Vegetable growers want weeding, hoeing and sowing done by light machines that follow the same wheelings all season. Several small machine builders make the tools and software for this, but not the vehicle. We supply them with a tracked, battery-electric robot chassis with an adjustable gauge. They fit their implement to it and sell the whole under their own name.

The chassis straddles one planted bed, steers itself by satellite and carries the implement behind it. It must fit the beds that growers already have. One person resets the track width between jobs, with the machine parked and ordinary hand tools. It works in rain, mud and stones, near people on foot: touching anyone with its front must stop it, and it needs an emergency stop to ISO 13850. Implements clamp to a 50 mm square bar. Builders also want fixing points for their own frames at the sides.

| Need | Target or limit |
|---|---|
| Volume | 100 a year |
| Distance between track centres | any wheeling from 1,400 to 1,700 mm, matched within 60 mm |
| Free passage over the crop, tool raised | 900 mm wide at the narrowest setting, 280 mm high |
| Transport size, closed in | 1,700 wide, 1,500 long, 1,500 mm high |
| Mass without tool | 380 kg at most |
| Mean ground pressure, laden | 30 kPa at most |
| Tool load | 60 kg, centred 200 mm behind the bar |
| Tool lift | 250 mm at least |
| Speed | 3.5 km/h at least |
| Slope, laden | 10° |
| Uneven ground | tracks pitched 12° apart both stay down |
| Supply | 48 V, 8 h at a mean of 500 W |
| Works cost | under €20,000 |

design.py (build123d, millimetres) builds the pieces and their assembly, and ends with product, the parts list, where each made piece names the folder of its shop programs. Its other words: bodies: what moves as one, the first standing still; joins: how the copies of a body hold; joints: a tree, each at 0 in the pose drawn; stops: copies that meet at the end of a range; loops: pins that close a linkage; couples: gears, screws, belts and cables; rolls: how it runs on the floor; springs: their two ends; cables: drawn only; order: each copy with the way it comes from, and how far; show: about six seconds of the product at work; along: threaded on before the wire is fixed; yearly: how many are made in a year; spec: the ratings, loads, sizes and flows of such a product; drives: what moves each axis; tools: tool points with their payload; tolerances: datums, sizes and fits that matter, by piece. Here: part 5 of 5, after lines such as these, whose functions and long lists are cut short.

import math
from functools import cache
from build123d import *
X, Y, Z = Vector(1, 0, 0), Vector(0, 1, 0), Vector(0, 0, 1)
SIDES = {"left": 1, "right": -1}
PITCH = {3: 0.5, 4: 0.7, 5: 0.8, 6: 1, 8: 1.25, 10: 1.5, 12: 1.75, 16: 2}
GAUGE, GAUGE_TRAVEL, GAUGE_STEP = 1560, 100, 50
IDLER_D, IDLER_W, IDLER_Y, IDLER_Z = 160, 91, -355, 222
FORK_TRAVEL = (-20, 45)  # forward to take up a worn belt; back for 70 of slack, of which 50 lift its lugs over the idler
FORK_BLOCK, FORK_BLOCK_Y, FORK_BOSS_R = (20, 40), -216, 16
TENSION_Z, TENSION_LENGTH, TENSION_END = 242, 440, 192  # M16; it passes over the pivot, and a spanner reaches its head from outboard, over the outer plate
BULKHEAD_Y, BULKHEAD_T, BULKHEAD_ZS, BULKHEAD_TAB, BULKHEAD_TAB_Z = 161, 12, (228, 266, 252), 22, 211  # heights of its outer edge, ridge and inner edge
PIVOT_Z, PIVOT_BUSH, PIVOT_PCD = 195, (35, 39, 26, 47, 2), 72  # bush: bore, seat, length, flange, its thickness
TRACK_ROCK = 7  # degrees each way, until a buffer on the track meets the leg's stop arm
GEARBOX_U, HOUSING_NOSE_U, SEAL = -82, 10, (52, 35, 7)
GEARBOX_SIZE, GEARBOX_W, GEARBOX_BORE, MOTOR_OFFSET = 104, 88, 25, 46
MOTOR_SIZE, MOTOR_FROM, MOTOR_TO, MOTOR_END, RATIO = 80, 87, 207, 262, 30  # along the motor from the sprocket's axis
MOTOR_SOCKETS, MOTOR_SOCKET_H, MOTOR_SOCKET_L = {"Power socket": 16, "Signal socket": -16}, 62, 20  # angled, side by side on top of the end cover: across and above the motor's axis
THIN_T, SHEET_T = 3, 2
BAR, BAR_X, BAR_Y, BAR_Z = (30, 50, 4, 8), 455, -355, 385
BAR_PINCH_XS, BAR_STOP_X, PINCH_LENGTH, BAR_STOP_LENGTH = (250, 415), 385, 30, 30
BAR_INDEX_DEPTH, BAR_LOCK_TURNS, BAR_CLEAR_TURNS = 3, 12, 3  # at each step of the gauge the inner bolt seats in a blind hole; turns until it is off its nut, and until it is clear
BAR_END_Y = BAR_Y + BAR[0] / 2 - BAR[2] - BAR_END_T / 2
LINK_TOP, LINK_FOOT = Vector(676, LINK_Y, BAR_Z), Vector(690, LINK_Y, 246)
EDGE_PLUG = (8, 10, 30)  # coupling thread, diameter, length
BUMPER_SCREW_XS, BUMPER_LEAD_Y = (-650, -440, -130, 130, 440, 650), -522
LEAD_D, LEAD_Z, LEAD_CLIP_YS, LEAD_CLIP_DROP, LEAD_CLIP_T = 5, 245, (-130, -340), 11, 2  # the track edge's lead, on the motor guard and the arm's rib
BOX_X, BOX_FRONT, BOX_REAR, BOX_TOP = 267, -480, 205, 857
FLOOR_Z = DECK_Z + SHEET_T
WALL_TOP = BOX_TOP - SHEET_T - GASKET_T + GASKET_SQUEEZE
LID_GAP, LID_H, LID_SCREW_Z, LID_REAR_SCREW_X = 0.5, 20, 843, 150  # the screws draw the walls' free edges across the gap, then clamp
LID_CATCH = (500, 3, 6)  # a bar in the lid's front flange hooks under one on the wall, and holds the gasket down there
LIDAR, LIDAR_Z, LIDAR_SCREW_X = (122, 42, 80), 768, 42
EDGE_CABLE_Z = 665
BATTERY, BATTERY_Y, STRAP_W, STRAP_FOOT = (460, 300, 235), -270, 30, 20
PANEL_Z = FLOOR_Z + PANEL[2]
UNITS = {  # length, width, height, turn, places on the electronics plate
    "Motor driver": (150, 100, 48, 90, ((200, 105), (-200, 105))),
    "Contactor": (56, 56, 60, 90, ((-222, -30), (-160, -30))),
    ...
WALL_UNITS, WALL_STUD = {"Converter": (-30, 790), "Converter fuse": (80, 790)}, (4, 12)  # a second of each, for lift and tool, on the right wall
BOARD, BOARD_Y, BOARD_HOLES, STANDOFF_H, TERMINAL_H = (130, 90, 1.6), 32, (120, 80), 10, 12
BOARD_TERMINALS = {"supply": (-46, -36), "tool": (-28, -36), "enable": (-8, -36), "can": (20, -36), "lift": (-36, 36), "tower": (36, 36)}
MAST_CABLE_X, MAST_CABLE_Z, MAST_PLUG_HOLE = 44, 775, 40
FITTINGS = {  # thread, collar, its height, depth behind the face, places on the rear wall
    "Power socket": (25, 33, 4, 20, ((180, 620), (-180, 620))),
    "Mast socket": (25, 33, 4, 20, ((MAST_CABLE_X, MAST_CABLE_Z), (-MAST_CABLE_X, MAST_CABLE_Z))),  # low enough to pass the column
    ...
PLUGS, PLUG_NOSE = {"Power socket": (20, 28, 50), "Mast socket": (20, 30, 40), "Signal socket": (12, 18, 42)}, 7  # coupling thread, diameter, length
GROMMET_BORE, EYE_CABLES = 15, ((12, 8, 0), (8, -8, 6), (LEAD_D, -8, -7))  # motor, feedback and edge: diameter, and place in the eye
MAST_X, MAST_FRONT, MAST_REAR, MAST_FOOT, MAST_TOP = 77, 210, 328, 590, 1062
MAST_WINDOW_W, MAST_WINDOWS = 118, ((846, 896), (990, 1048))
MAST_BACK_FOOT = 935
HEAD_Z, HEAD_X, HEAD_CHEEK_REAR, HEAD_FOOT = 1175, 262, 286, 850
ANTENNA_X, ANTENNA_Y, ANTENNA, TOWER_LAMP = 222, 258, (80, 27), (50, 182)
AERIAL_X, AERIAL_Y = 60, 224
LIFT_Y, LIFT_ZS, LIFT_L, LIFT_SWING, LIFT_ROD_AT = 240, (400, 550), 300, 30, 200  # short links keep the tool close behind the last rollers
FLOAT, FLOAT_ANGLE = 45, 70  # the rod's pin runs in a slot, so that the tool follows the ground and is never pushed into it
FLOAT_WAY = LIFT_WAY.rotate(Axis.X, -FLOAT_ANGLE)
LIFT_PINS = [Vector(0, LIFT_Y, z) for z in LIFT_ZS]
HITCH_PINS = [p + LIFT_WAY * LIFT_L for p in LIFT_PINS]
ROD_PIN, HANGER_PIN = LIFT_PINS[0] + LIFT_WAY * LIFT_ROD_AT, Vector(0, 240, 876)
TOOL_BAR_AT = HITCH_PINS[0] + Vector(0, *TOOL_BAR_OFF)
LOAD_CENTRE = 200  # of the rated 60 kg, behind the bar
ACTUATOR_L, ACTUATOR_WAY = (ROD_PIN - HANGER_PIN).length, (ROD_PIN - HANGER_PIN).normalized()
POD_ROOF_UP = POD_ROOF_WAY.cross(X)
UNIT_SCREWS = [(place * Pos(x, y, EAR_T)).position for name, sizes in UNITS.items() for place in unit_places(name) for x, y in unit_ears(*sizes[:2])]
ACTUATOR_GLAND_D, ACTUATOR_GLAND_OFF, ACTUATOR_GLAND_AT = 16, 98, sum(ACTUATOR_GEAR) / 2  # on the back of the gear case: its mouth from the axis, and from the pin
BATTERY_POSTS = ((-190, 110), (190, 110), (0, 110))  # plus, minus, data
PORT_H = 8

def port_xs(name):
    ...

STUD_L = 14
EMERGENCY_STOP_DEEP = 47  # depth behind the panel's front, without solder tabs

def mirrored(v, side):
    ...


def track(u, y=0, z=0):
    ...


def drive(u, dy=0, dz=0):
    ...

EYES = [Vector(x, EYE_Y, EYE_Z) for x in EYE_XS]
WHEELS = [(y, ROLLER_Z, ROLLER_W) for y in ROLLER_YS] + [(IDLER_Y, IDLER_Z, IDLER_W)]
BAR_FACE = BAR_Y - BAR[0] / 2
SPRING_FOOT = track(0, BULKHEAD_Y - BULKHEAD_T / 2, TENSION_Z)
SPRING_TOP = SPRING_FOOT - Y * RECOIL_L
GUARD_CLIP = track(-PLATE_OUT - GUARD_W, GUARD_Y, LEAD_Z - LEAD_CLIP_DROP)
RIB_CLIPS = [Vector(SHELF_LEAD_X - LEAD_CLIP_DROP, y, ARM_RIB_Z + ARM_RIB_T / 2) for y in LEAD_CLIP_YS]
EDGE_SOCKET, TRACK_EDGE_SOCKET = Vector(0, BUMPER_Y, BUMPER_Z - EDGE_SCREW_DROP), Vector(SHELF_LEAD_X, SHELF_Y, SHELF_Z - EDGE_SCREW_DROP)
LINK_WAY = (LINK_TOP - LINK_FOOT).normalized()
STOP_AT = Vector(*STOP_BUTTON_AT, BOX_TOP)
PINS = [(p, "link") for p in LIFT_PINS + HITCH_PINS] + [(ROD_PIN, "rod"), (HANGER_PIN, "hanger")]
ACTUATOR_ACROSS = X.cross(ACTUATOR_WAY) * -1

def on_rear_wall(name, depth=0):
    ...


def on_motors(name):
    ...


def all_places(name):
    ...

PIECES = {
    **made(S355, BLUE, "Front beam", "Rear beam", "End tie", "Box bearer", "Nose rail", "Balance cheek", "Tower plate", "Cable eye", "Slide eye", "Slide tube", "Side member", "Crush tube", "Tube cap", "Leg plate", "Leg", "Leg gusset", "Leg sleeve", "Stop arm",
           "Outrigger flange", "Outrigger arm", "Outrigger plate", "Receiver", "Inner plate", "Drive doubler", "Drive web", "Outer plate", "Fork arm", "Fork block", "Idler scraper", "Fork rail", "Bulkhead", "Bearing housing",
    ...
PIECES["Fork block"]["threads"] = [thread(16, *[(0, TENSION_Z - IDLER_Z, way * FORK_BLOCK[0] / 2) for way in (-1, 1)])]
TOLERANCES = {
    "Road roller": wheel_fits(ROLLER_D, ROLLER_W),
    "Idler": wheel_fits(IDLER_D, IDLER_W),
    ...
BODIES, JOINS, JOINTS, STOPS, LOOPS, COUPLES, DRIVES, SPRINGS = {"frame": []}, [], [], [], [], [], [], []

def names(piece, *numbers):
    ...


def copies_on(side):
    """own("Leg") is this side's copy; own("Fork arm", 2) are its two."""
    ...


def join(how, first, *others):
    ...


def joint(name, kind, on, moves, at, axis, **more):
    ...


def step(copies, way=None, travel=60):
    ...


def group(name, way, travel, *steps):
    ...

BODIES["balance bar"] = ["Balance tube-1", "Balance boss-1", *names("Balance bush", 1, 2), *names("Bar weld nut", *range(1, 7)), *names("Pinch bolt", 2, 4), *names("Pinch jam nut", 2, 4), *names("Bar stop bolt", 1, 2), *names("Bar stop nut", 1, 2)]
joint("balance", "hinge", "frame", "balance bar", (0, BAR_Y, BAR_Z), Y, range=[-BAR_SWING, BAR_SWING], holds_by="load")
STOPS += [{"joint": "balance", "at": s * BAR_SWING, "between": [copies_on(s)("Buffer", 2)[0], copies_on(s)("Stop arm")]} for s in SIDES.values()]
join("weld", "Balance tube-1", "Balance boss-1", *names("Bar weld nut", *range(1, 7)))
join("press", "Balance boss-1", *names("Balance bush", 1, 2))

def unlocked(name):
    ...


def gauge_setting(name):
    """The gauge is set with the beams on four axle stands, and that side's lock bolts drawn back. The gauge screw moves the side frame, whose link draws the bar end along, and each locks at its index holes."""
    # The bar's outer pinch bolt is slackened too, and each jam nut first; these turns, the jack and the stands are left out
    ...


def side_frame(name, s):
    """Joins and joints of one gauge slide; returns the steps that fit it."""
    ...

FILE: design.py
def track_unit(name, s):
    """Joins and joints of one track, its drive and its link; returns the steps that build and hang it."""
    own, out, body = copies_on(s), X * s, f"{name} track"
    inners, outers, seals, spacers, axle_bolts = (own(piece, 8) for piece in ("Wheel bearing inner", "Wheel bearing outer", "Wheel seal", "Wheel spacer", "Axle bolt, thread lock"))
    wheels, axles = [*own("Road roller", 3), own("Idler")], [*own("Roller axle", 3), own("Idler axle")]
    drive_inners, drive_outers, bushes, hub_bolts = own("Drive bearing inner", 2), own("Drive bearing outer", 2), own("Pivot bush", 2), own("Pivot hub bolt, thread lock", 8)
    arms, fork_screws, thrust_nuts, buffers = (own(piece, 2) for piece in ("Fork arm", "Fork screw, thread lock", "Thrust nut", "Buffer"))
    ends, balls, ball_spacers, link_nuts = (own(piece, 2) for piece in ("Rod end", "Rod end ball", "Ball spacer", "Link nut"))
    rails, clips, clip_screws = own("Fork rail", 4), own("Lead clip", 3), own("Clip screw, thread lock", 3)
    skids, skid_sleeves, skid_screws = own("Belt skid", 2), own("Skid sleeve", 4), own("Skid screw, thread lock", 4)
    head_nuts, pinch_bolts, pinch_nuts = (own(piece, 2) for piece in ("Head nut, thread lock", "Pinch bolt", "Pinch jam nut"))
    motor_plugs = [f"{socket.replace('socket', 'plug')}-{len(FITTINGS[socket][4]) + 1 + (s < 0)}" for socket in MOTOR_SOCKETS]
    motor_fixed = list(map(own, ("Gearbox case", "Motor stator", "Motor brake", "Motor encoder", "Motor end cover")))
    shelf_plate, belt, tension_screw = f"{name.title()} shelf-1", own("Track belt"), own("Tension screw, nylon patch")

    BODIES[body] = [belt, shelf_plate, balls[1], ball_spacers[1], *motor_fixed, *bushes, *hub_bolts, *drive_outers, *axles[:3], *inners[:6], *spacers[:6], *axle_bolts[:6], *rails, *buffers, *clips, *clip_screws, *skids, *skid_sleeves, *skid_screws, *motor_plugs,
                    *own("Housing bolt, thread lock", 4), *own("Gearbox bolt, thread lock", 4), *own("Guard bolt, thread lock", 2), *own("Track edge screw, thread lock", 2), *own("Arm spacer", 3), *own("Arm bolt, thread lock", 3),
                    *map(own, ("Inner plate", "Drive doubler", "Drive web", "Outer plate", "Pivot hub", "Bulkhead", "Recoil spring", "Bearing housing", "Outer spacer", "Shaft seal", "Motor guard",
                               "Bumper arm", "Link guide", "Arm rib", "Track safety edge", "Edge plug", "Lower ball bolt", "Ball nut"))]
    joint(f"{name} rocker", "hinge", f"{name} side frame", body, mirrored(track(0, 0, PIVOT_Z), s), X, range=[-TRACK_ROCK, TRACK_ROCK], holds_by="load")
    STOPS.extend({"joint": f"{name} rocker", "at": way * TRACK_ROCK, "between": [buffer, own("Stop arm")]} for way, buffer in zip((1, -1), buffers))
    join("press", own("Pivot hub"), *bushes)  # bushes and seals are sold oversize, and drawn at their seats' size
    join("press", own("Bearing housing"), own("Shaft seal"))
    join("weld", own("Inner plate"), own("Drive doubler"), own("Drive web"), own("Bulkhead"), *rails[:2], *own("Arm spacer", 3))
    join("weld", own("Drive web"), own("Drive doubler"), own("Bulkhead"))
    join("weld", own("Outer plate"), *rails[2:])
    join("press", skids[0], *skid_sleeves[:2])
    join("press", skids[1], *skid_sleeves[2:])
    join("weld", own("Bumper arm"), shelf_plate, own("Arm rib"), own("Link guide"))

    BODIES[f"{name} sprocket"] = [*drive_inners, *own("Sprocket bolt, thread lock", 6), *map(own, ("Sprocket", "Sprocket hub", "Drive shaft", "Bearing spacer", "Shaft circlip", "Hub key", "Gearbox key", "Hub washer", "Shaft bolt, thread lock", "Gearbox output"))]
    BODIES[f"{name} rotor"] = [own("Motor rotor")]
    joint(f"{name} drive", "hinge", body, f"{name} sprocket", mirrored(drive(0), s), X)
    joint(f"{name} rotor", "hinge", body, f"{name} rotor", mirrored(drive(GEARBOX_U - MOTOR_OFFSET), s), Y)
    COUPLES.append({"follows": f"{name} rotor", "drive": f"{name} drive", "ratio": RATIO * s, "between": [own("Motor rotor"), own("Gearbox output")], "unit": True})
    DRIVES.append({"joint": f"{name} drive", "by": [own("Motor stator"), own("Motor rotor")], "rated": 80, "peak": 160, "speed": 600, "brake": True})
    join("press", own("Drive shaft"), *drive_inners, own("Hub key"), own("Gearbox key"))  # the keys are tapped into N9 keyways, drawn at their size
    join("snap", own("Drive shaft"), own("Shaft circlip"))

    BODIES[f"{name} fork"] = [*arms, *fork_screws, own("Fork block"), own("Idler scraper"), axles[3], *inners[6:], *spacers[6:], *axle_bolts[6:]]
    BODIES[f"{name} tension screw"] = [tension_screw, *thrust_nuts, *head_nuts, own("Recoil stop"), own("Spring seat")]
    # Under overload the screw slides back through the bulkhead with the fork, against the spring and as far as the recoil stop; that stroke is left out
    joint(f"{name} tension screw", "hinge", body, f"{name} tension screw", mirrored(track(0, BULKHEAD_Y, TENSION_Z), s), Y, range=[-360 * end / PITCH[16] for end in FORK_TRAVEL[::-1]])
    joint(f"{name} fork", "slide", body, f"{name} fork", mirrored(track(0, FORK_BLOCK_Y, IDLER_Z), s), Y, range=list(FORK_TRAVEL))  # the belt follows the idler, but is drawn rigid and new
    COUPLES.append({"follows": f"{name} fork", "drive": f"{name} tension screw", "ratio": -PITCH[16] / 360, "between": [own("Fork block"), tension_screw]})
    STOPS.extend({"joint": f"{name} fork", "at": end, "between": [fork_screws[0], own("Inner plate")]} for end in FORK_TRAVEL)
    SPRINGS.append({"copy": own("Recoil spring"), "from": [body, list(mirrored(SPRING_FOOT, s))], "to": [f"{name} tension screw", list(mirrored(SPRING_TOP, s))]})
    join("weld", own("Fork block"), *arms)
    join("weld", own("Idler scraper"), *arms)

    def wheel_group(k, title):
        (y, z, _), a, b = WHEELS[k], 2 * k, 2 * k + 1
        BODIES[title] = [wheels[k], outers[a], outers[b], seals[a], seals[b]]
        joint(title, "hinge", f"{name} fork" if k == 3 else body, title, mirrored(track(0, y, z), s), X)
        COUPLES.append({"follows": title, "drive": f"{name} drive", "between": [wheels[k], own("Sprocket")], "belt": belt})
        join("press", *BODIES[title])
        return group(title, -Y if k == 3 else -Z, 130, step(wheels[k]), step([inners[a], outers[a]], -out), step(axles[k], out, 130), step([inners[b], outers[b]], out),
                     step(seals[a], -out), step(seals[b], out), step(spacers[a], -out), step(spacers[b], out))

    BODIES[f"{name} bar end"] = [own("Bar end"), balls[0], ball_spacers[0], own("Upper ball bolt, thread lock")]
    BODIES[f"{name} link"] = [*ends, *link_nuts, own("Link rod")]
    BODIES[f"{name} bar lock"] = [pinch_bolts[0], pinch_nuts[0]]
    joint(f"{name} bar lock", "screw", "balance bar", f"{name} bar lock", (s * BAR_PINCH_XS[0], BAR_FACE, BAR_Z), -Y, pitch=PITCH[10], range=[0, 360 * BAR_LOCK_TURNS], comes_out=True)
    joint(f"{name} bar end", "slide", "balance bar", f"{name} bar end", (s * BAR_X, BAR_END_Y, BAR_Z), out, **gauge_setting(name), holds_by=[pinch_bolts[0], own("Bar end")])
    STOPS.extend({"joint": f"{name} bar end", "at": end, "between": [own("Bar stop bolt"), own("Bar end")]} for end in (-GAUGE_TRAVEL, GAUGE_TRAVEL))
    joint(f"{name} link", "hinge", body, f"{name} link", mirrored(LINK_FOOT, s), X)  # a ball like the upper one; the link guide leaves it 2.5 degrees of lean, which is left out with its spin
    LOOPS.append({"type": "ball", "between": [f"{name} link", f"{name} bar end"], "at": list(mirrored(LINK_TOP, s)), "axis": list(Y)})
    up = mirrored(LINK_WAY, s)

    return [
        step(own("Bar end"), out, 340), step(pinch_nuts, -Y, 20), step(pinch_bolts, -Y, 30), step(own("Bar stop nut"), -Y, 30), step(own("Bar stop bolt"), Z, 30),
        *group(body, out, 170, step(own("Inner plate")), step([own("Drive doubler"), *rails[:2]], out), step(own("Drive web"), out), step(own("Bulkhead"), out, 130), step(own("Arm spacer", 3), -out), step(buffers, -out),
               *group(f"{name} inner skid", out, 60, step(skids[0]), step(skid_sleeves[:2], out, 20)), step(skid_screws[:2], out),
               *group(f"{name} pivot hub", out, 30, step(own("Pivot hub")), step(bushes[0], -out), step(bushes[1], out)), step(hub_bolts[:4], -out),
               *group(f"{name} tensioner", -Y, 260, step(tension_screw), step(thrust_nuts[1], Y, 200), step(thrust_nuts[0], Y, 200), step(own("Recoil stop"), Y, 200), step(own("Recoil spring"), Y, 200)),
               step(own("Spring seat"), Y, 30), step(head_nuts[0], Y, 30), step(head_nuts[1], Y, 30),
               *group(f"{name} drive housing", -out, 130, step(own("Bearing housing")), step(own("Shaft seal"), out), step([drive_inners[1], drive_outers[1]], -out, 70), step(own("Drive shaft"), out, 160),
                      step([own("Bearing spacer"), own("Outer spacer")], -out, 120), step([drive_inners[0], drive_outers[0]], -out, 110), step(own("Shaft circlip"), -out, 90), step([own("Hub key"), own("Gearbox key")], Y, 10)),
               step(own("Housing bolt, thread lock", 4), out), step([*motor_fixed, own("Gearbox output"), own("Motor rotor")], -out, 100), step(own("Gearbox bolt, thread lock", 4), -out, 110), step(motor_plugs, Y, 30),
               *group(f"{name} sprocket", out, 60, step(own("Sprocket hub")), step(own("Sprocket"), -out), step(own("Sprocket bolt, thread lock", 6), -out)),
               step(own("Hub washer"), out), step(own("Shaft bolt, thread lock"), out),
               *[part for k in range(3) for part in wheel_group(k, f"{name} roller {k + 1}")], step(axle_bolts[0:6:2], -out),
               *group(f"{name} fork", -Y, 170, step(arms[0]), step([own("Fork block"), own("Idler scraper")], out), step(arms[1], out), *wheel_group(3, f"{name} idler"), step(axle_bolts[6], -out), step(axle_bolts[7], out)),
               step(fork_screws[0], -out, 20), step(fork_screws[1], out),
               *group(f"{name} outer plate", out, 30, step(own("Outer plate")), step(rails[2:], -out),
                      *group(f"{name} outer skid", -out, 60, step(skids[1]), step(skid_sleeves[2:], -out, 20)), step(skid_screws[2:], -out)), step([*axle_bolts[1:6:2], *hub_bolts[4:]], out),
               step(own("Motor guard"), -out), step(own("Guard bolt, thread lock", 2), -out, 20), step(clips[0], -out), step(clip_screws[0], -out),
               # The belt is endless. With the fork drawn back it is hung on the sprocket, laid in the rollers' grooves and levered over the idler
               {"put": [belt], "in_place": "wound"}),
        step(own("Pivot washer", 2)[1], out), step(own("Pivot bolt, thread lock", 2)[1], out),
        *group(f"{name} track bumper", -out, 60, step(own("Bumper arm")), step(shelf_plate, Z), step(own("Arm rib"), -out), step(own("Link guide"), Z), step(own("Track safety edge"), -Y), step([*own("Track edge screw, thread lock", 2), own("Edge plug")], Y, 15),
               step(clips[1:], Z), step(clip_screws[1:], Z), step(own("Lower ball bolt"), -out), step(ball_spacers[1], out),
               step([ends[1], balls[1]], out, 50), step(own("Ball nut"), out, 25), step(link_nuts[1], -Y, 40), step(own("Link rod"), up), step(link_nuts[0], up), step([ends[0], balls[0]], up)),
        {"put": own("Arm bolt, thread lock", 3), "path": [list(-out * 80), [0, -520, 0]]}, step(ball_spacers[0], Z, 40), step(own("Upper ball bolt, thread lock"), -Y, 45),
    ]


def both(piece, count=1):
    return names(piece, *range(1, 2 * count + 1))


def on_each_side(piece, count=1, travel=60):
    return [step(copies_on(s)(piece, count), X * s, travel) for s in SIDES.values()]


# The centre frame, the box, the bumper, the mast and the hitch are weldments. Welds are MAG fillets, all round at the box's seams;
# the pod's bracket and the lid's catches are spot welded. Clinch nuts and studs are pressed in before the coat.
for s in SIDES.values():
    own = copies_on(s)
    join("weld", "Front beam-1", own("End tie"), own("Box bearer"), own("Nose rail"), own("Gauge stop weld nut"), *own("Gauge weld nut", 4)[:2])
    join("weld", "Rear beam-1", own("End tie"), own("Box bearer"), own("Tower plate"), own("Cable eye"), *own("Gauge weld nut", 4)[2:])
    join("weld", own("Nose rail"), *names("Balance cheek", 1, 2))
    join("press", own("Nose rail"), own("Rail plug"))  # a plug grips by ribs, which are drawn flat
    join("weld", own("Head strut"), own("Head cheek"), "Head bar-1")
    join("weld", own("Head cheek"), "Head bar-1")
    join("weld", "Tool bar-1", own("Hitch plate"))
    join("press", "Tool bar-1", own("Tool bar plug"))
    join("glue", own("Battery strap"), own("Strap pad"))
    join("press", "Box tub-1", own("Blind nut", 2)[0])  # the sheet flows into an undercut of the shank, which is drawn plain
    join("press", "Rear wall-1", own("Blind nut", 2)[1])
join("weld", "Box tub-1", "Front wall-1", "Rear wall-1")
join("press", "Box tub-1", *both("Floor stud", 4), *both("Box stud", 4), *both("Wall stud", 2))
join("snap", "Box tub-1", *both("Drain valve"))
join("weld", "Front wall-1", "Nose channel-1", "Box stiffener-1", "Pod bracket-1", "Lid catch-1")
join("weld", "Lid-1", "Lid catch-2")
join("weld", "Nose channel-1", *both("Nose weld nut", 3))
join("press", "Pod bracket-1", *both("Clinch nut", 2))
join("weld", "Bumper plate-1", "Bumper post-1", *both("Bumper rib"))
join("weld", "Mast column-1", "Mast back-1", *both("Mast weld nut", 4))
join("glue", "Lid-1", "Lid gasket-1")
join("glue", "Front wall-1", "Lidar gasket-1")
join("snap", "Bumper plate-1", "Bumper grommet-1")
for eye, grommet in zip(("Cable eye-1", "Slide eye-1", "Cable eye-2", "Slide eye-2"), both("Eye grommet", 2)):
    join("snap", eye, grommet)
join("snap", "Balance pin-1", *both("Balance clip"))

# The tool lift: a parallelogram, raised by the actuator's pull on the lower links.
PIN_NAMES = [*names("Link pin", 1, 2, 3, 4), "Rod pin-1", "Hanger pin-1"]
CLIPS = [names("Pin clip", k, k + len(PINS)) for k in range(1, len(PINS) + 1)]
for pin_name, clips in zip(PIN_NAMES, CLIPS):
    join("snap", pin_name, *clips)
LINK_FRAMES = {  # links, cross tubes, and each link's bushes
    "lower links": (both("Lift link"), names("Link tie", 1, 2), (names("Lift bush", 1, 2), names("Lift bush", 5, 6))),
    "upper links": (both("Top link"), names("Link tie", 3, 4), (names("Lift bush", 3, 4), names("Lift bush", 7, 8))),
}
for title, (links, ties, bush_pairs) in LINK_FRAMES.items():
    BODIES[title] = [*links, *ties, *bush_pairs[0], *bush_pairs[1]]
    for link_name, bush_pair in zip(links, bush_pairs):
        join("weld", link_name, *ties)
        join("press", link_name, *bush_pair)
BODIES["rod pin"] = ["Rod pin-1", *CLIPS[4], *both("Rod spacer")]
BODIES["hitch"] = [*both("Hitch plate"), "Tool bar-1", *both("Tool bar plug"), *names("Link pin", 3, 4), *CLIPS[2], *CLIPS[3], *names("Lift shim", 3, 4, 7, 8, 11, 12, 15, 16)]
BODIES["actuator"] = ["Actuator housing-1", "Actuator motor-1"]
BODIES["actuator rod"] = ["Actuator rod-1"]
LIFT_STROKE = math.floor(ACTUATOR_L - (ROD_PIN + Z * 2 * (LIFT_ZS[0] - ROD_PIN.Z) - HANGER_PIN).length)
joint("actuator swing", "hinge", "frame", "actuator", HANGER_PIN, X)
joint("lift", "slide", "actuator", "actuator rod", ROD_PIN, -ACTUATOR_WAY, range=[0, LIFT_STROKE], after={"float.slide": 0})
joint("lower links", "hinge", "frame", "lower links", LIFT_PINS[0], X)
joint("upper links", "hinge", "frame", "upper links", LIFT_PINS[1], X)
joint("hitch", "hinge", "lower links", "hitch", HITCH_PINS[0], X)
joint("float", "turn-slide", "lower links", "rod pin", ROD_PIN, FLOAT_WAY, about=list(X), range={"slide": [0, FLOAT]}, holds_by="load")
STOPS += [{"joint": "float.slide", "at": end, "between": ["Rod pin-1", "Lift link-1"]} for end in (0, FLOAT)]
LOOPS += [{"between": ["actuator rod", "rod pin"], "at": list(ROD_PIN), "axis": list(X)}, {"between": ["upper links", "hitch"], "at": list(HITCH_PINS[1]), "axis": list(X)}]
DRIVES.append({"joint": "lift", "by": ["Actuator housing-1", "Actuator rod-1"], "rated": 2500, "peak": 2500, "speed": 15, "brake": True})  # its screw locks itself in place of a brake


def pinned(k):
    pin_step, clip_step = step(PIN_NAMES[k - 1], X, 180), step(CLIPS[k - 1], Y, 25)
    if PINS[k - 1][1] != "link":
        return [pin_step, clip_step]
    return [step(names("Lift shim", k, k + 8), Y), pin_step, step(f"Lift shim-{k + 4}", X, 15), step(f"Lift shim-{k + 12}", -X, 15), clip_step]


def link_frame(title, way, travel):
    links, ties, bushes = LINK_FRAMES[title]
    return group(title, way, travel, step(links[0]), step(ties, -X), step(links[1], -X), step(bushes[0], X), step(bushes[1], -X))


def numbered(piece, count):
    return names(piece, *range(1, count + 1))


ORDER = [
    step("Front beam-1"), step(names("Gauge weld nut", 1, 2, 5, 6), -Y), step(both("Gauge stop weld nut"), Y), step([*both("End tie"), *both("Box bearer")], Y), step("Rear beam-1", Y), step(names("Gauge weld nut", 3, 4, 7, 8), -Y),
    step(both("Nose rail"), -Y), step("Balance cheek-2", -Z), step("Balance cheek-1", -Z), step([*both("Tower plate"), *both("Cable eye")], Y), step(both("Rail plug"), -Y),
    *[part for name, s in SIDES.items() for part in side_frame(name, s)],
    *on_each_side("Eye grommet", 2, 12), step(both("Stop sleeve"), -Z), step(both("Stop bolt"), -Y, 80), step(both("Stop nut"), Y, 25),
    *group("balance bar", -Z, 60, step("Balance tube-1"), step("Balance boss-1", -Y), step(names("Bar weld nut", 1, 2, 4, 5), -Y), step(names("Bar weld nut", 3, 6), Z), step("Balance bush-1", -Y), step("Balance bush-2", Y)),
    step("Balance pin-1", -Y, 70), step(both("Balance clip"), -Z, 25),
    *[part for name, s in SIDES.items() for part in track_unit(name, s)],
    *group("box", Z, 60, step("Box tub-1"), step(both("Floor stud", 4), -Z, 25), step(both("Box stud", 4), Z, 25), step(both("Wall stud", 2), -X, 25),
           *group("front wall", -Y, 60, step("Front wall-1"), step("Box stiffener-1", Y), step("Lid catch-1", -Y), *group("pod bracket", -Y, 60, step("Pod bracket-1"), step(both("Clinch nut", 2), -POD_ROOF_UP, 10)),
                  *group("nose", -Y, 60, step("Nose channel-1"), step(both("Nose weld nut", 3), Y))),
           step("Rear wall-1", Y), step("Blind nut-1", -X), step("Blind nut-3", X), step(names("Blind nut", 2, 4), -Y)),
    step(both("Box nut", 4), -Z), step(both("Drain valve"), Z, 20), step("Edge gland-1", -Y, 20), step("Edge gland nut-1", Y, 20),
    {"group": "electronics", "steps": [step("Electronics plate-1"), step([copy for name, sizes in UNITS.items() for copy in numbered(name, len(sizes[4]))], Z), step(numbered("Unit screw, nylon patch", len(UNIT_SCREWS)), Z),
                                       step(numbered("Standoff", 4), Z), step("IO board-1", Z), step(numbered("Board screw", 4), Z)]},
    {"put": ["@electronics"], "path": [[0, 0, 30], [0, -20, 0], [0, 0, 350]]},
    step("Battery tray-1", Z, 380), step("Battery-1", Z, 380),
    *[part for k in (1, 2) for part in group(f"strap {k}", Z, 380, step(f"Battery strap-{k}"), step(f"Strap pad-{k}", -Z))], step(both("Floor nut", 4), Z),
    step([f"{name}-2" for name in WALL_UNITS], X), step(both("Wall nut", 2), X, 20),
    *group("mast column", Z, 130, step("Mast column-1"), step(names("Mast weld nut", 1, 2, 3, 4), -X, 20), step(names("Mast weld nut", 5, 6, 7, 8), X, 20), step("Mast back-1", Y)), *on_each_side("Mast bolt, thread lock", 4),
    step([copy for name, sizes in FITTINGS.items() for copy in numbered(name, len(sizes[4]))], Y), step([copy for name, sizes in FITTINGS.items() for copy in numbered(name + " nut", len(sizes[4]))], -Y, 50),
    step([*both("Power plug"), *both("Mast plug"), *both("Signal plug", 2)], Y, 30),
    *group("mast head", Z, 230, step("Head bar-1"), step(both("Head cheek"), -Z), step(both("Head strut"), -Y),
           step(both("Antenna nut"), -Y), step([*both("Satellite antenna"), *both("Radio aerial")], Z), step(["Signal tower base-1", "Signal tower tiers-1"], Z), step([*both("Aerial nut"), "Signal tower nut-1"], -Z, 14)),
    *on_each_side("Head bolt, thread lock", 3), *[{"put": [copies_on(s)("Star knob")], "path": [[s * 16, 0, 0], [0, 70, 0]]} for s in SIDES.values()],
    step(both("Hanger spacer"), (0, 1, -0.5), 130), step(["Actuator housing-1", "Actuator motor-1", "Actuator rod-1"], ACTUATOR_WAY, 520), *pinned(6),
    *link_frame("upper links", ACTUATOR_WAY, 300), *pinned(2),
    *link_frame("lower links", -Z, 100), *pinned(1), step(both("Rod spacer"), -Z), *pinned(5),
    *group("hitch", Y, 80, step("Tool bar-1"), *on_each_side("Hitch plate", 1, 150), *on_each_side("Tool bar plug")), *pinned(3), *pinned(4),
    step("Lidar gasket-1", -Y), step("Lidar-1", -Y), step(both("Sealing washer"), Y), step(both("Lidar screw, thread lock"), Y), step("Pod-1", -Y, 110), step(numbered("Pod screw, thread lock", 4), POD_ROOF_UP, 12),
    *group("main bumper", -Y, 80, step("Bumper plate-1"), step("Bumper post-1", Z), step(both("Bumper rib"), -Z), step("Bumper grommet-1", -Z, 10), step("Main safety edge-1", -Y), step([*numbered("Main edge screw, thread lock", len(BUMPER_SCREW_XS)), "Edge plug-3"], Y, 15)),
    step([*both("Post screw, thread lock", 2), *both("Upper post screw, thread lock")], -Y),
    {"group": "lid", "steps": [step("Lid-1"), step("Lid catch-2", -Z), {"put": ["Lid gasket-1"], "path": [[0, 0, -3], [0, 4, 0], [0, 0, -40]]},
                               step(["Emergency stop button-1", "Emergency stop head-1"], Z), step("Emergency stop nut-1", -Z), step("Emergency stop contacts-1", -Z)]},
    {"put": ["@lid"], "turn": {"at": [0, BOX_FRONT - LID_GAP, WALL_TOP - LID_CATCH[2]], "axis": list(X), "angle": 2}, "path": [[0, -LID_CATCH[1] - 1, 0], [0, 0, 60]]},  # hooked in at the front, then lowered
    step("Lid screw, nylon patch-1", X), step("Lid screw, nylon patch-3", -X), step(names("Lid screw, nylon patch", 2, 4), Y),
]

CABLE_BEND, HARNESS_Z = 3.8, 600  # bend radius in diameters; the level at which wires cross over the units
LIFT_LOOP_BEND, LIFT_LOOP_Y, LIFT_LOOP_LEAD = 7, 440, 70  # the lift's lead follows the actuator's swing in a free loop behind the column
RED, BLACK, GREY, YELLOW = "red rubber", "black rubber", "light grey plastic", "yellow plastic"


def cable(d, finish, *corners, bend=CABLE_BEND):
    """Straight runs between the corners, joined by arcs; a name among the corners is the body that carries those after it."""
    body, path = "frame", []
    for corner in corners:
        if isinstance(corner, str):
            body = corner
        else:
            path.append((body, Vector(corner)))
    ways = [(b - a).normalized() for (_, a), (_, b) in zip(path, path[1:])]
    through = [(*path[0], ways[0])]
    for (body, corner), come, go in zip(path[1:], ways, ways[1:]):
        half, r = math.radians(come.get_angle(go)) / 2, bend * d
        if half < 0.01:
            through.append((body, corner, go))
        else:
            middle = corner + (go - come).normalized() * r * (1 / math.cos(half) - 1)
            through += [(body, corner - come * r * math.tan(half), come), (body, middle, (come + go).normalized()), (body, corner + go * r * math.tan(half), go)]
    return {"d": d, "finish": finish, "through": [[body, list(at), list(way)] for body, at, way in [*through, (*path[-1], ways[-1])]]}


def port(name, socket, copy=0):
    if name == "IO board":
        return Vector(*BOARD_TERMINALS[socket], BOARD[2] + TERMINAL_H) + Vector(0, BOARD_Y, PANEL_Z + STANDOFF_H)
    return (all_places(name)[copy] * Pos(port_xs(name)[socket], 0, UNITS[name][2] + PORT_H)).position


def level(point, z):
    return Vector(point.X, point.Y, z)


def arch(d, finish, a, b, rise=0):
    return cable(d, finish, a, level(a, HARNESS_Z + rise), level(b, HARNESS_Z + rise), b)


def to_wall(start, end, lead=40):
    """Corners from a socket up to the level of a point in the rear wall, and square into it."""
    end = Vector(end)
    return [start, level(start, end.Z), end - Y * lead, end]


def to_side(start, end):
    """Corners from a socket up to a unit on the side wall, and square into it."""
    return [start, level(start, HARNESS_Z + 90), Vector(start.X, end.Y, end.Z), end]


def behind(name, shift=0, copy=0):
    return Vector(on_rear_wall(name, FITTINGS[name][3])[copy]) + X * shift


def plug_end(name, copy=0):
    return Vector(on_rear_wall(name, -FITTINGS[name][2] - PLUGS[name][2])[copy])


def track_cables(name, s):
    """Motor, feedback and safety edge: to the rear wall's sockets; then from their plugs through both eyes, which grip them with a loop between, and down to the track."""
    k = s < 0

    def loom(hole, start, down_x, down_to, *on_track):
        d, dy, dz = EYE_CABLES[hole]
        inner, outer = (eye + Vector(0, dy, dz) for eye in EYES)
        middle = (inner + outer) / 2 + Y * 150
        corners = [start, start + Y * 6 * d, Vector(start.X, inner.Y, inner.Z), inner + X * 45, middle - X * 55, f"{name} side frame", middle + X * 55, outer - X * 45, Vector(down_x, outer.Y, outer.Z),
                   f"{name} track", Vector(down_x, outer.Y, down_to), *on_track]
        return cable(d, BLACK, *[c if isinstance(c, str) else mirrored(c, s) for c in corners])

    power, feedback = (mirrored(on_motors(socket)[k], s) + Y * PLUGS[socket][2] for socket in MOTOR_SOCKETS)
    lift = LEAD_CLIP_T + LEAD_D / 2
    guard, ribs, edge = GUARD_CLIP + Vector(-lift, 0, LEAD_CLIP_DROP), [p + Vector(LEAD_CLIP_DROP, 0, lift) for p in RIB_CLIPS], TRACK_EDGE_SOCKET + Y * EDGE_PLUG[2]
    return [
        cable(12, BLACK, *to_wall(port("Motor driver", "phases", k), behind("Power socket", copy=k), 20)),
        cable(8, BLACK, *to_wall(port("Motor driver", "feedback", k), behind("Signal socket", copy=k), 22)),
        cable(LEAD_D, BLACK, *to_wall(port("Safety relay", "edges") + X * 3 * s, behind("Signal socket", copy=2 + k), 70)),
        loom(0, plug_end("Power socket"), power.X, power.Z, power),
        loom(1, plug_end("Signal socket"), feedback.X, feedback.Z, feedback),
        loom(2, plug_end("Signal socket", 2), guard.X, guard.Z, guard, guard - Y * 200, ribs[0] + Y * 30, *ribs, ribs[1] - Y * 100, edge + Y * 60, edge),
    ]


def mast_cables(d, finish, start, x, dz, *corners, bend=CABLE_BEND):
    """To a mast socket, and from its plug on in the column."""
    inside, outside = (Vector(x, end.Y, MAST_CABLE_Z + dz) for end in (behind("Mast socket"), plug_end("Mast socket")))
    return [cable(d, finish, *to_wall(start, inside, 28)), cable(d, finish, outside, outside + Y * (4 * d + 2), *corners, bend=bend)]


def head_cables(d, finish, start, x, dz, *corners):
    """Up behind the hanger pin."""
    return mast_cables(d, finish, start, x, dz, (x, HANGER_PIN.Y + 22, MAST_BACK_FOOT - 15), *corners)


def lift_cables(d, x, dz):
    """Straight out of the column's open back, and round into the actuator's gland."""
    gland = HANGER_PIN + ACTUATOR_WAY * ACTUATOR_GLAND_AT - ACTUATOR_ACROSS * ACTUATOR_GLAND_OFF
    loop = [(x, LIFT_LOOP_Y, MAST_CABLE_Z + dz), "actuator", gland - ACTUATOR_ACROSS * LIFT_LOOP_LEAD, gland]
    return mast_cables(d, BLACK, port("IO board", "lift"), x, dz, *loop, bend=LIFT_LOOP_BEND)


def over_the_sill(x):
    """Out of the column's upper window, and up in front of it."""
    return [(x, MAST_FRONT + 26, MAST_WINDOWS[1][0] + 8), (x, MAST_FRONT - 9, MAST_WINDOWS[1][0] + 32), (x, MAST_FRONT - 9, MAST_TOP + 8)]

PLUS, MINUS, BATTERY_DATA = (Vector(x, BATTERY_Y + y, FLOOR_Z + SHEET_T + BATTERY[2] + 14) for x, y in BATTERY_POSTS)
LIFT_FUSE, LIFT_FEED = port("Converter fuse", "out", 1), port("Converter", "plus", 1)
STUD_Z = HEAD_Z - STUD_L
ANTENNA_STUD = Vector(ANTENNA_X, ANTENNA_Y, STUD_Z)

# Rails:
#   48 V, 100 A: battery (51.2 V, 100 Ah), main fuse, isolator, contactors 1 and 2 in series, both motor drivers. 16 mm2 to the contactors, 10 mm2 to each driver.
#     Contactor 1 closes first and charges the drivers over the resistor across contactor 2; nothing bridges contactor 1. The chopper holds the drivers' side under 60 V when they are cut off.
#   48 V, 30 A: the charge socket, from behind the isolator over its own 30 A fuse, 6 mm2.
#   24 V for control, 15 A: converter 1, fed over a 15 A fuse from between isolator and contactors, so that it stays on in a stop. It feeds the computer (2 A with lidar and receivers) and the safety relay
#     (3 A with both contactor coils, both brakes and, over the enable cable and a 1 A fuse, the IO board's logic and the tower), each over a fuse of 4 A. No motor hangs on it.
#   24 V for work, 15 A: converter 2, fed over a 15 A fuse from the right driver's terminals, behind both contactors. It feeds only the IO board's power side (10 A fuse; behind it 3 A for the tool socket).
#   5 V, 0.5 A: on the IO board, for its controller, CAN and the actuator's potentiometer.
# Loads and inputs:
#   Track motors, 26 A rated and 50 A peak, and their brakes, 0.5 A: each on its motor driver and that driver's brake output, by the 12 mm cable (3 x 4 mm2 and 2 x 0.75 mm2).
#   Motor encoders, Hall and winding sensors: the drivers' feedback inputs, by the shielded 8 mm cables.
#   Lift actuator, 5 A, and its potentiometer: the IO board's relay bridge, with soft start and a limit of 10 A, and its analogue input, by the 7 mm cable (2 x 1.5 mm2 and 3 x 0.25 mm2).
#   Signal tower and tool socket: outputs of the IO board.
#   Lidar (Ethernet and 24 V), satellite receiver (USB), radio receiver and modem aerial: the computer. CAN runs from the battery over the computer and both drivers to the IO board, and is terminated at both ends.
# The stop:
#   Stop button (two channels), three safety edges, radio stop, the lidar's two field outputs, the charge socket's interlock and the reset button are inputs of the safety relay.
#   A yellow cable runs from it to each driver, with both torque-off channels and the brake's only supply, and brings back the encoder and Hall signals.
#   In a stop it breaks torque-off channels and brake supply with two contacts in series, and drops both contactors, whose mirror contacts it reads back. They cut tracks, lift and tool alike.
#   It also takes the coil supply from the lift and tool relays, which then short the lift's motor.
#   The brakes give 1.45 kN at the belts: they hold the laden robot on 22 degrees, and slow it at 0.38 g.
#   From the creep speed of 0.12 m/s it stops in 22 mm down a slope of 10 degrees, and in 29 with brakes a fifth too weak, within the edges' 35.
#   The relay trips above that speed, unless both tracks run forward and the lidar's 1 m field is clear; from 1.08 m/s it stops in 220 mm on the level, and in 410 down that slope.
#   It backs or turns on the spot only while the remote control's enabling switch is held, with the buzzer on. The drivers ramp at 0.5 m/s2.
#   It is rated for slopes of 10 degrees with 60 kg at the load centre. With that load raised it would tip backward at 21 degrees, or 0.39 g; a stop in reverse has 3 J of the 120 that this takes.
CABLES = [
    arch(8, RED, PLUS, port("Main fuse", "in"), 172),
    cable(8, RED, *to_wall(port("Main fuse", "out"), behind("Isolator", 8), 30)),
    cable(8, RED, *to_wall(port("Contactor", "in"), behind("Isolator", -8))),
    arch(8, RED, port("Contactor", "out"), port("Contactor", "in", 1)),
    *[arch(6, RED, port("Contactor", "out", 1) + X * 3.2 * s, port("Motor driver", "plus", s < 0), 55) for s in SIDES.values()],
    *[arch(6, BLACK, MINUS + X * 5 * s, port("Motor driver", "minus", s < 0), 178 - 8 * s) for s in SIDES.values()],
    *[arch(3, RED, port("Contactor", end, 1) + Y * way * 5, port("Precharge resistor", end), rise) for end, way, rise in (("in", -1, 16), ("out", 1, -10))],
    arch(4, RED, port("Contactor", "out", 1) - Y * 5, port("Brake chopper", "plus"), 8),
    arch(4, BLACK, port("Motor driver", "minus", 1) + X * 5, port("Brake chopper", "minus"), -6),
    *[arch(5, YELLOW, port("Safety relay", "drives") + X * 3 * s, port("Motor driver", "safe", s < 0), 68) for s in SIDES.values()],
    cable(4, RED, *to_wall(port("Converter fuse", "in") + Y * 3, behind("Isolator", -8) - Z * 8, 40)),
    cable(4, RED, port("Converter fuse", "out"), level(port("Converter fuse", "out"), 712), (120, 40, 712), level(port("Converter", "plus"), 712), port("Converter", "plus")),
    arch(4, BLACK, MINUS + Y * 7, port("Converter", "minus"), 158),
    cable(4, RED, port("Charge fuse", "in"), level(port("Charge fuse", "in"), 750), (60, 110, 750), behind("Isolator", -8) + Vector(0, -51, 10), behind("Isolator", -8) + Z * 10),
    cable(4, RED, *to_wall(port("Charge fuse", "out"), behind("Charge socket", -6) + Z * 9, 24)),
    cable(4, YELLOW, *to_wall(port("Safety relay", "charge"), behind("Charge socket") - Z * 8)),
    cable(4, BLACK, MINUS - Y * 7, level(MINUS - Y * 7, 794), behind("Charge socket", 6) + Vector(0, -150, 54), behind("Charge socket", 6) - Y * 40, behind("Charge socket", 6)),
    cable(4, RED, *to_side(port("Motor driver", "plus", 1) + X * 5, port("Converter fuse", "in", 1))),
    cable(4, RED, *[p + X * off for p, off in ((LIFT_FUSE, 0), (LIFT_FUSE, 40), (LIFT_FEED, 34), (LIFT_FEED, 0))]),
    cable(4, BLACK, *to_side(port("Motor driver", "minus", 1) - X * 5, port("Converter", "minus", 1))),
    cable(6, BLACK, *to_side(port("IO board", "supply"), port("Converter", "out", 1))),
    arch(5, BLACK, port("Converter", "out"), port("Logic fuses", "in"), 80),
    arch(5, BLACK, port("Logic fuses", "computer"), port("Computer", "supply"), 30),
    arch(4, BLACK, port("Logic fuses", "relay"), port("Safety relay", "supply"), 26),
    *[arch(4, BLACK, port("Safety relay", "coils") + X * (3 - 6 * k), port("Contactor", "coil", k), 40 - 16 * k) for k in (0, 1)],
    arch(4, BLACK, port("Safety relay", "radio"), port("Radio receiver", "stop"), 32),
    arch(5, BLACK, port("Safety relay", "enable"), port("IO board", "enable"), 18),
    cable(5, BLACK, port("Safety relay", "buttons") + X * 3, level(port("Safety relay", "buttons") + X * 3, 690), (230, -90, 690), (240, -90, 786), level(STOP_AT, 786), STOP_AT - Z * EMERGENCY_STOP_DEEP),  # slack to lift the lid
    cable(4, BLACK, *to_wall(port("Safety relay", "buttons") - X * 3, behind("Reset button"), 30)),
    cable(LEAD_D, BLACK, EDGE_SOCKET + Y * EDGE_PLUG[2], (0, BUMPER_LEAD_Y, EDGE_SOCKET.Z), (0, BUMPER_LEAD_Y, EDGE_CABLE_Z), (0, BOX_FRONT + 24, EDGE_CABLE_Z), (30, BOX_FRONT + 34, PLUS.Z + 4), level(port("Safety relay", "edges"), PLUS.Z + 4), port("Safety relay", "edges")),
    arch(5, GREY, port("Computer", "can") + Y * 2, port("Motor driver", "can", 1), -12),
    arch(5, GREY, port("Motor driver", "can out"), port("Motor driver", "can out", 1), -20),
    cable(5, GREY, port("Motor driver", "can"), level(port("Motor driver", "can"), HARNESS_Z + 8), (225, 50, HARNESS_Z + 8), (140, -24, HARNESS_Z + 8), level(port("IO board", "can"), HARNESS_Z + 8), port("IO board", "can")),
    arch(5, GREY, BATTERY_DATA, port("Computer", "can") - Y * 4, 159),
    cable(6, GREY, (-3, BOX_FRONT + 12, LIDAR_Z), level(port("Computer", "lidar"), LIDAR_Z), port("Computer", "lidar")),
    cable(4, YELLOW, (4, BOX_FRONT + 12, LIDAR_Z), (4, BOX_FRONT + 60, LIDAR_Z), level(port("Safety relay", "lidar"), LIDAR_Z), port("Safety relay", "lidar")),
    arch(4, GREY, port("Computer", "receiver"), port("Satellite receiver", "data"), 5),
    arch(4, GREY, port("Computer", "radio"), port("Radio receiver", "data"), 12),
    cable(6, BLACK, *to_wall(port("IO board", "tool"), behind("Tool socket") - Z * 6)),
    *[item for name, s in SIDES.items() for item in track_cables(name, s)],
    *head_cables(5, BLACK, port("Satellite receiver", "left"), MAST_CABLE_X + 3.5, -2, *over_the_sill(21), (90, MAST_FRONT - 8, 1112), (150, ANTENNA_Y - 28, STUD_Z - 20), ANTENNA_STUD - Z * 20, ANTENNA_STUD),
    *head_cables(5, BLACK, port("Satellite receiver", "right"), 4 - MAST_CABLE_X, -2, *over_the_sill(9), (-100, MAST_FRONT - 8, 1152), (-160, ANTENNA_Y - 16, STUD_Z - 20), mirrored(ANTENNA_STUD - Z * 20, -1), mirrored(ANTENNA_STUD, -1)),
    *head_cables(5, BLACK, port("IO board", "tower"), MAST_CABLE_X - 3.5, -2, *over_the_sill(15), (0, ANTENNA_Y, STUD_Z - 26), (0, ANTENNA_Y, STUD_Z)),
    *[item for s, start in ((1, port("Computer", "aerial")), (-1, port("Radio receiver", "aerial")))
      for item in head_cables(3, GREY, start, s * (MAST_CABLE_X - 1), 5, (s * AERIAL_X, AERIAL_Y, MAST_WINDOWS[1][0] - 25), (s * AERIAL_X, AERIAL_Y, STUD_Z))],
    *lift_cables(7, -MAST_CABLE_X - 3, -1.5),
]
UNLOCKED = {lock: turn for name in SIDES for lock, turn in unlocked(name).items()}


def on_both_sides(value, *joints):
    return {f"{name} {title}": value for name in SIDES for title in joints}


product = {
    "name": "Tracked agricultural robot chassis",
    "yearly": 100,
    "pieces": PIECES,
    "bodies": BODIES,
    "joins": JOINS,
    "joints": JOINTS,
    "stops": STOPS,
    "loops": LOOPS,
    "couples": COUPLES,
    "springs": SPRINGS,
    "drives": DRIVES,
    "rolls": {"along": [0, -1, 0], "wheels": [["left roller 2", "Road roller-2"], ["right roller 2", "Road roller-5"]], "driven_by": "left roller 2"},
    "tolerances": TOLERANCES,
    "tools": [{"on": "Tool bar-1", "at": list(TOOL_BAR_AT + Y * LOAD_CENTRE), "payload_kg": 60}],
    "cables": CABLES,
    "order": ORDER,
    "show": [
        {"move": {"lift": LIFT_STROKE, "float.slide": 0, **UNLOCKED}, "seconds": 1},
        {"move": on_both_sides(GAUGE_TRAVEL, "gauge", "bar end"), "seconds": 1},
        {"move": dict.fromkeys(UNLOCKED, 0), "seconds": 0.5},
        {"move": on_both_sides(360, "drive"), "seconds": 1},
        {"move": {"lift": 0, "float.slide": 0}, "seconds": 0.8},
        {"move": on_both_sides(1080, "drive"), "seconds": 1.6, "steady": True},
        {"move": {"lift": LIFT_STROKE, "float.slide": 0}, "seconds": 0.8},
    ],
    "spec": {"grams": 290000, "volts": 48, "watts": 500, "run_hours": 8, "use": "vehicle, outdoor"},
}
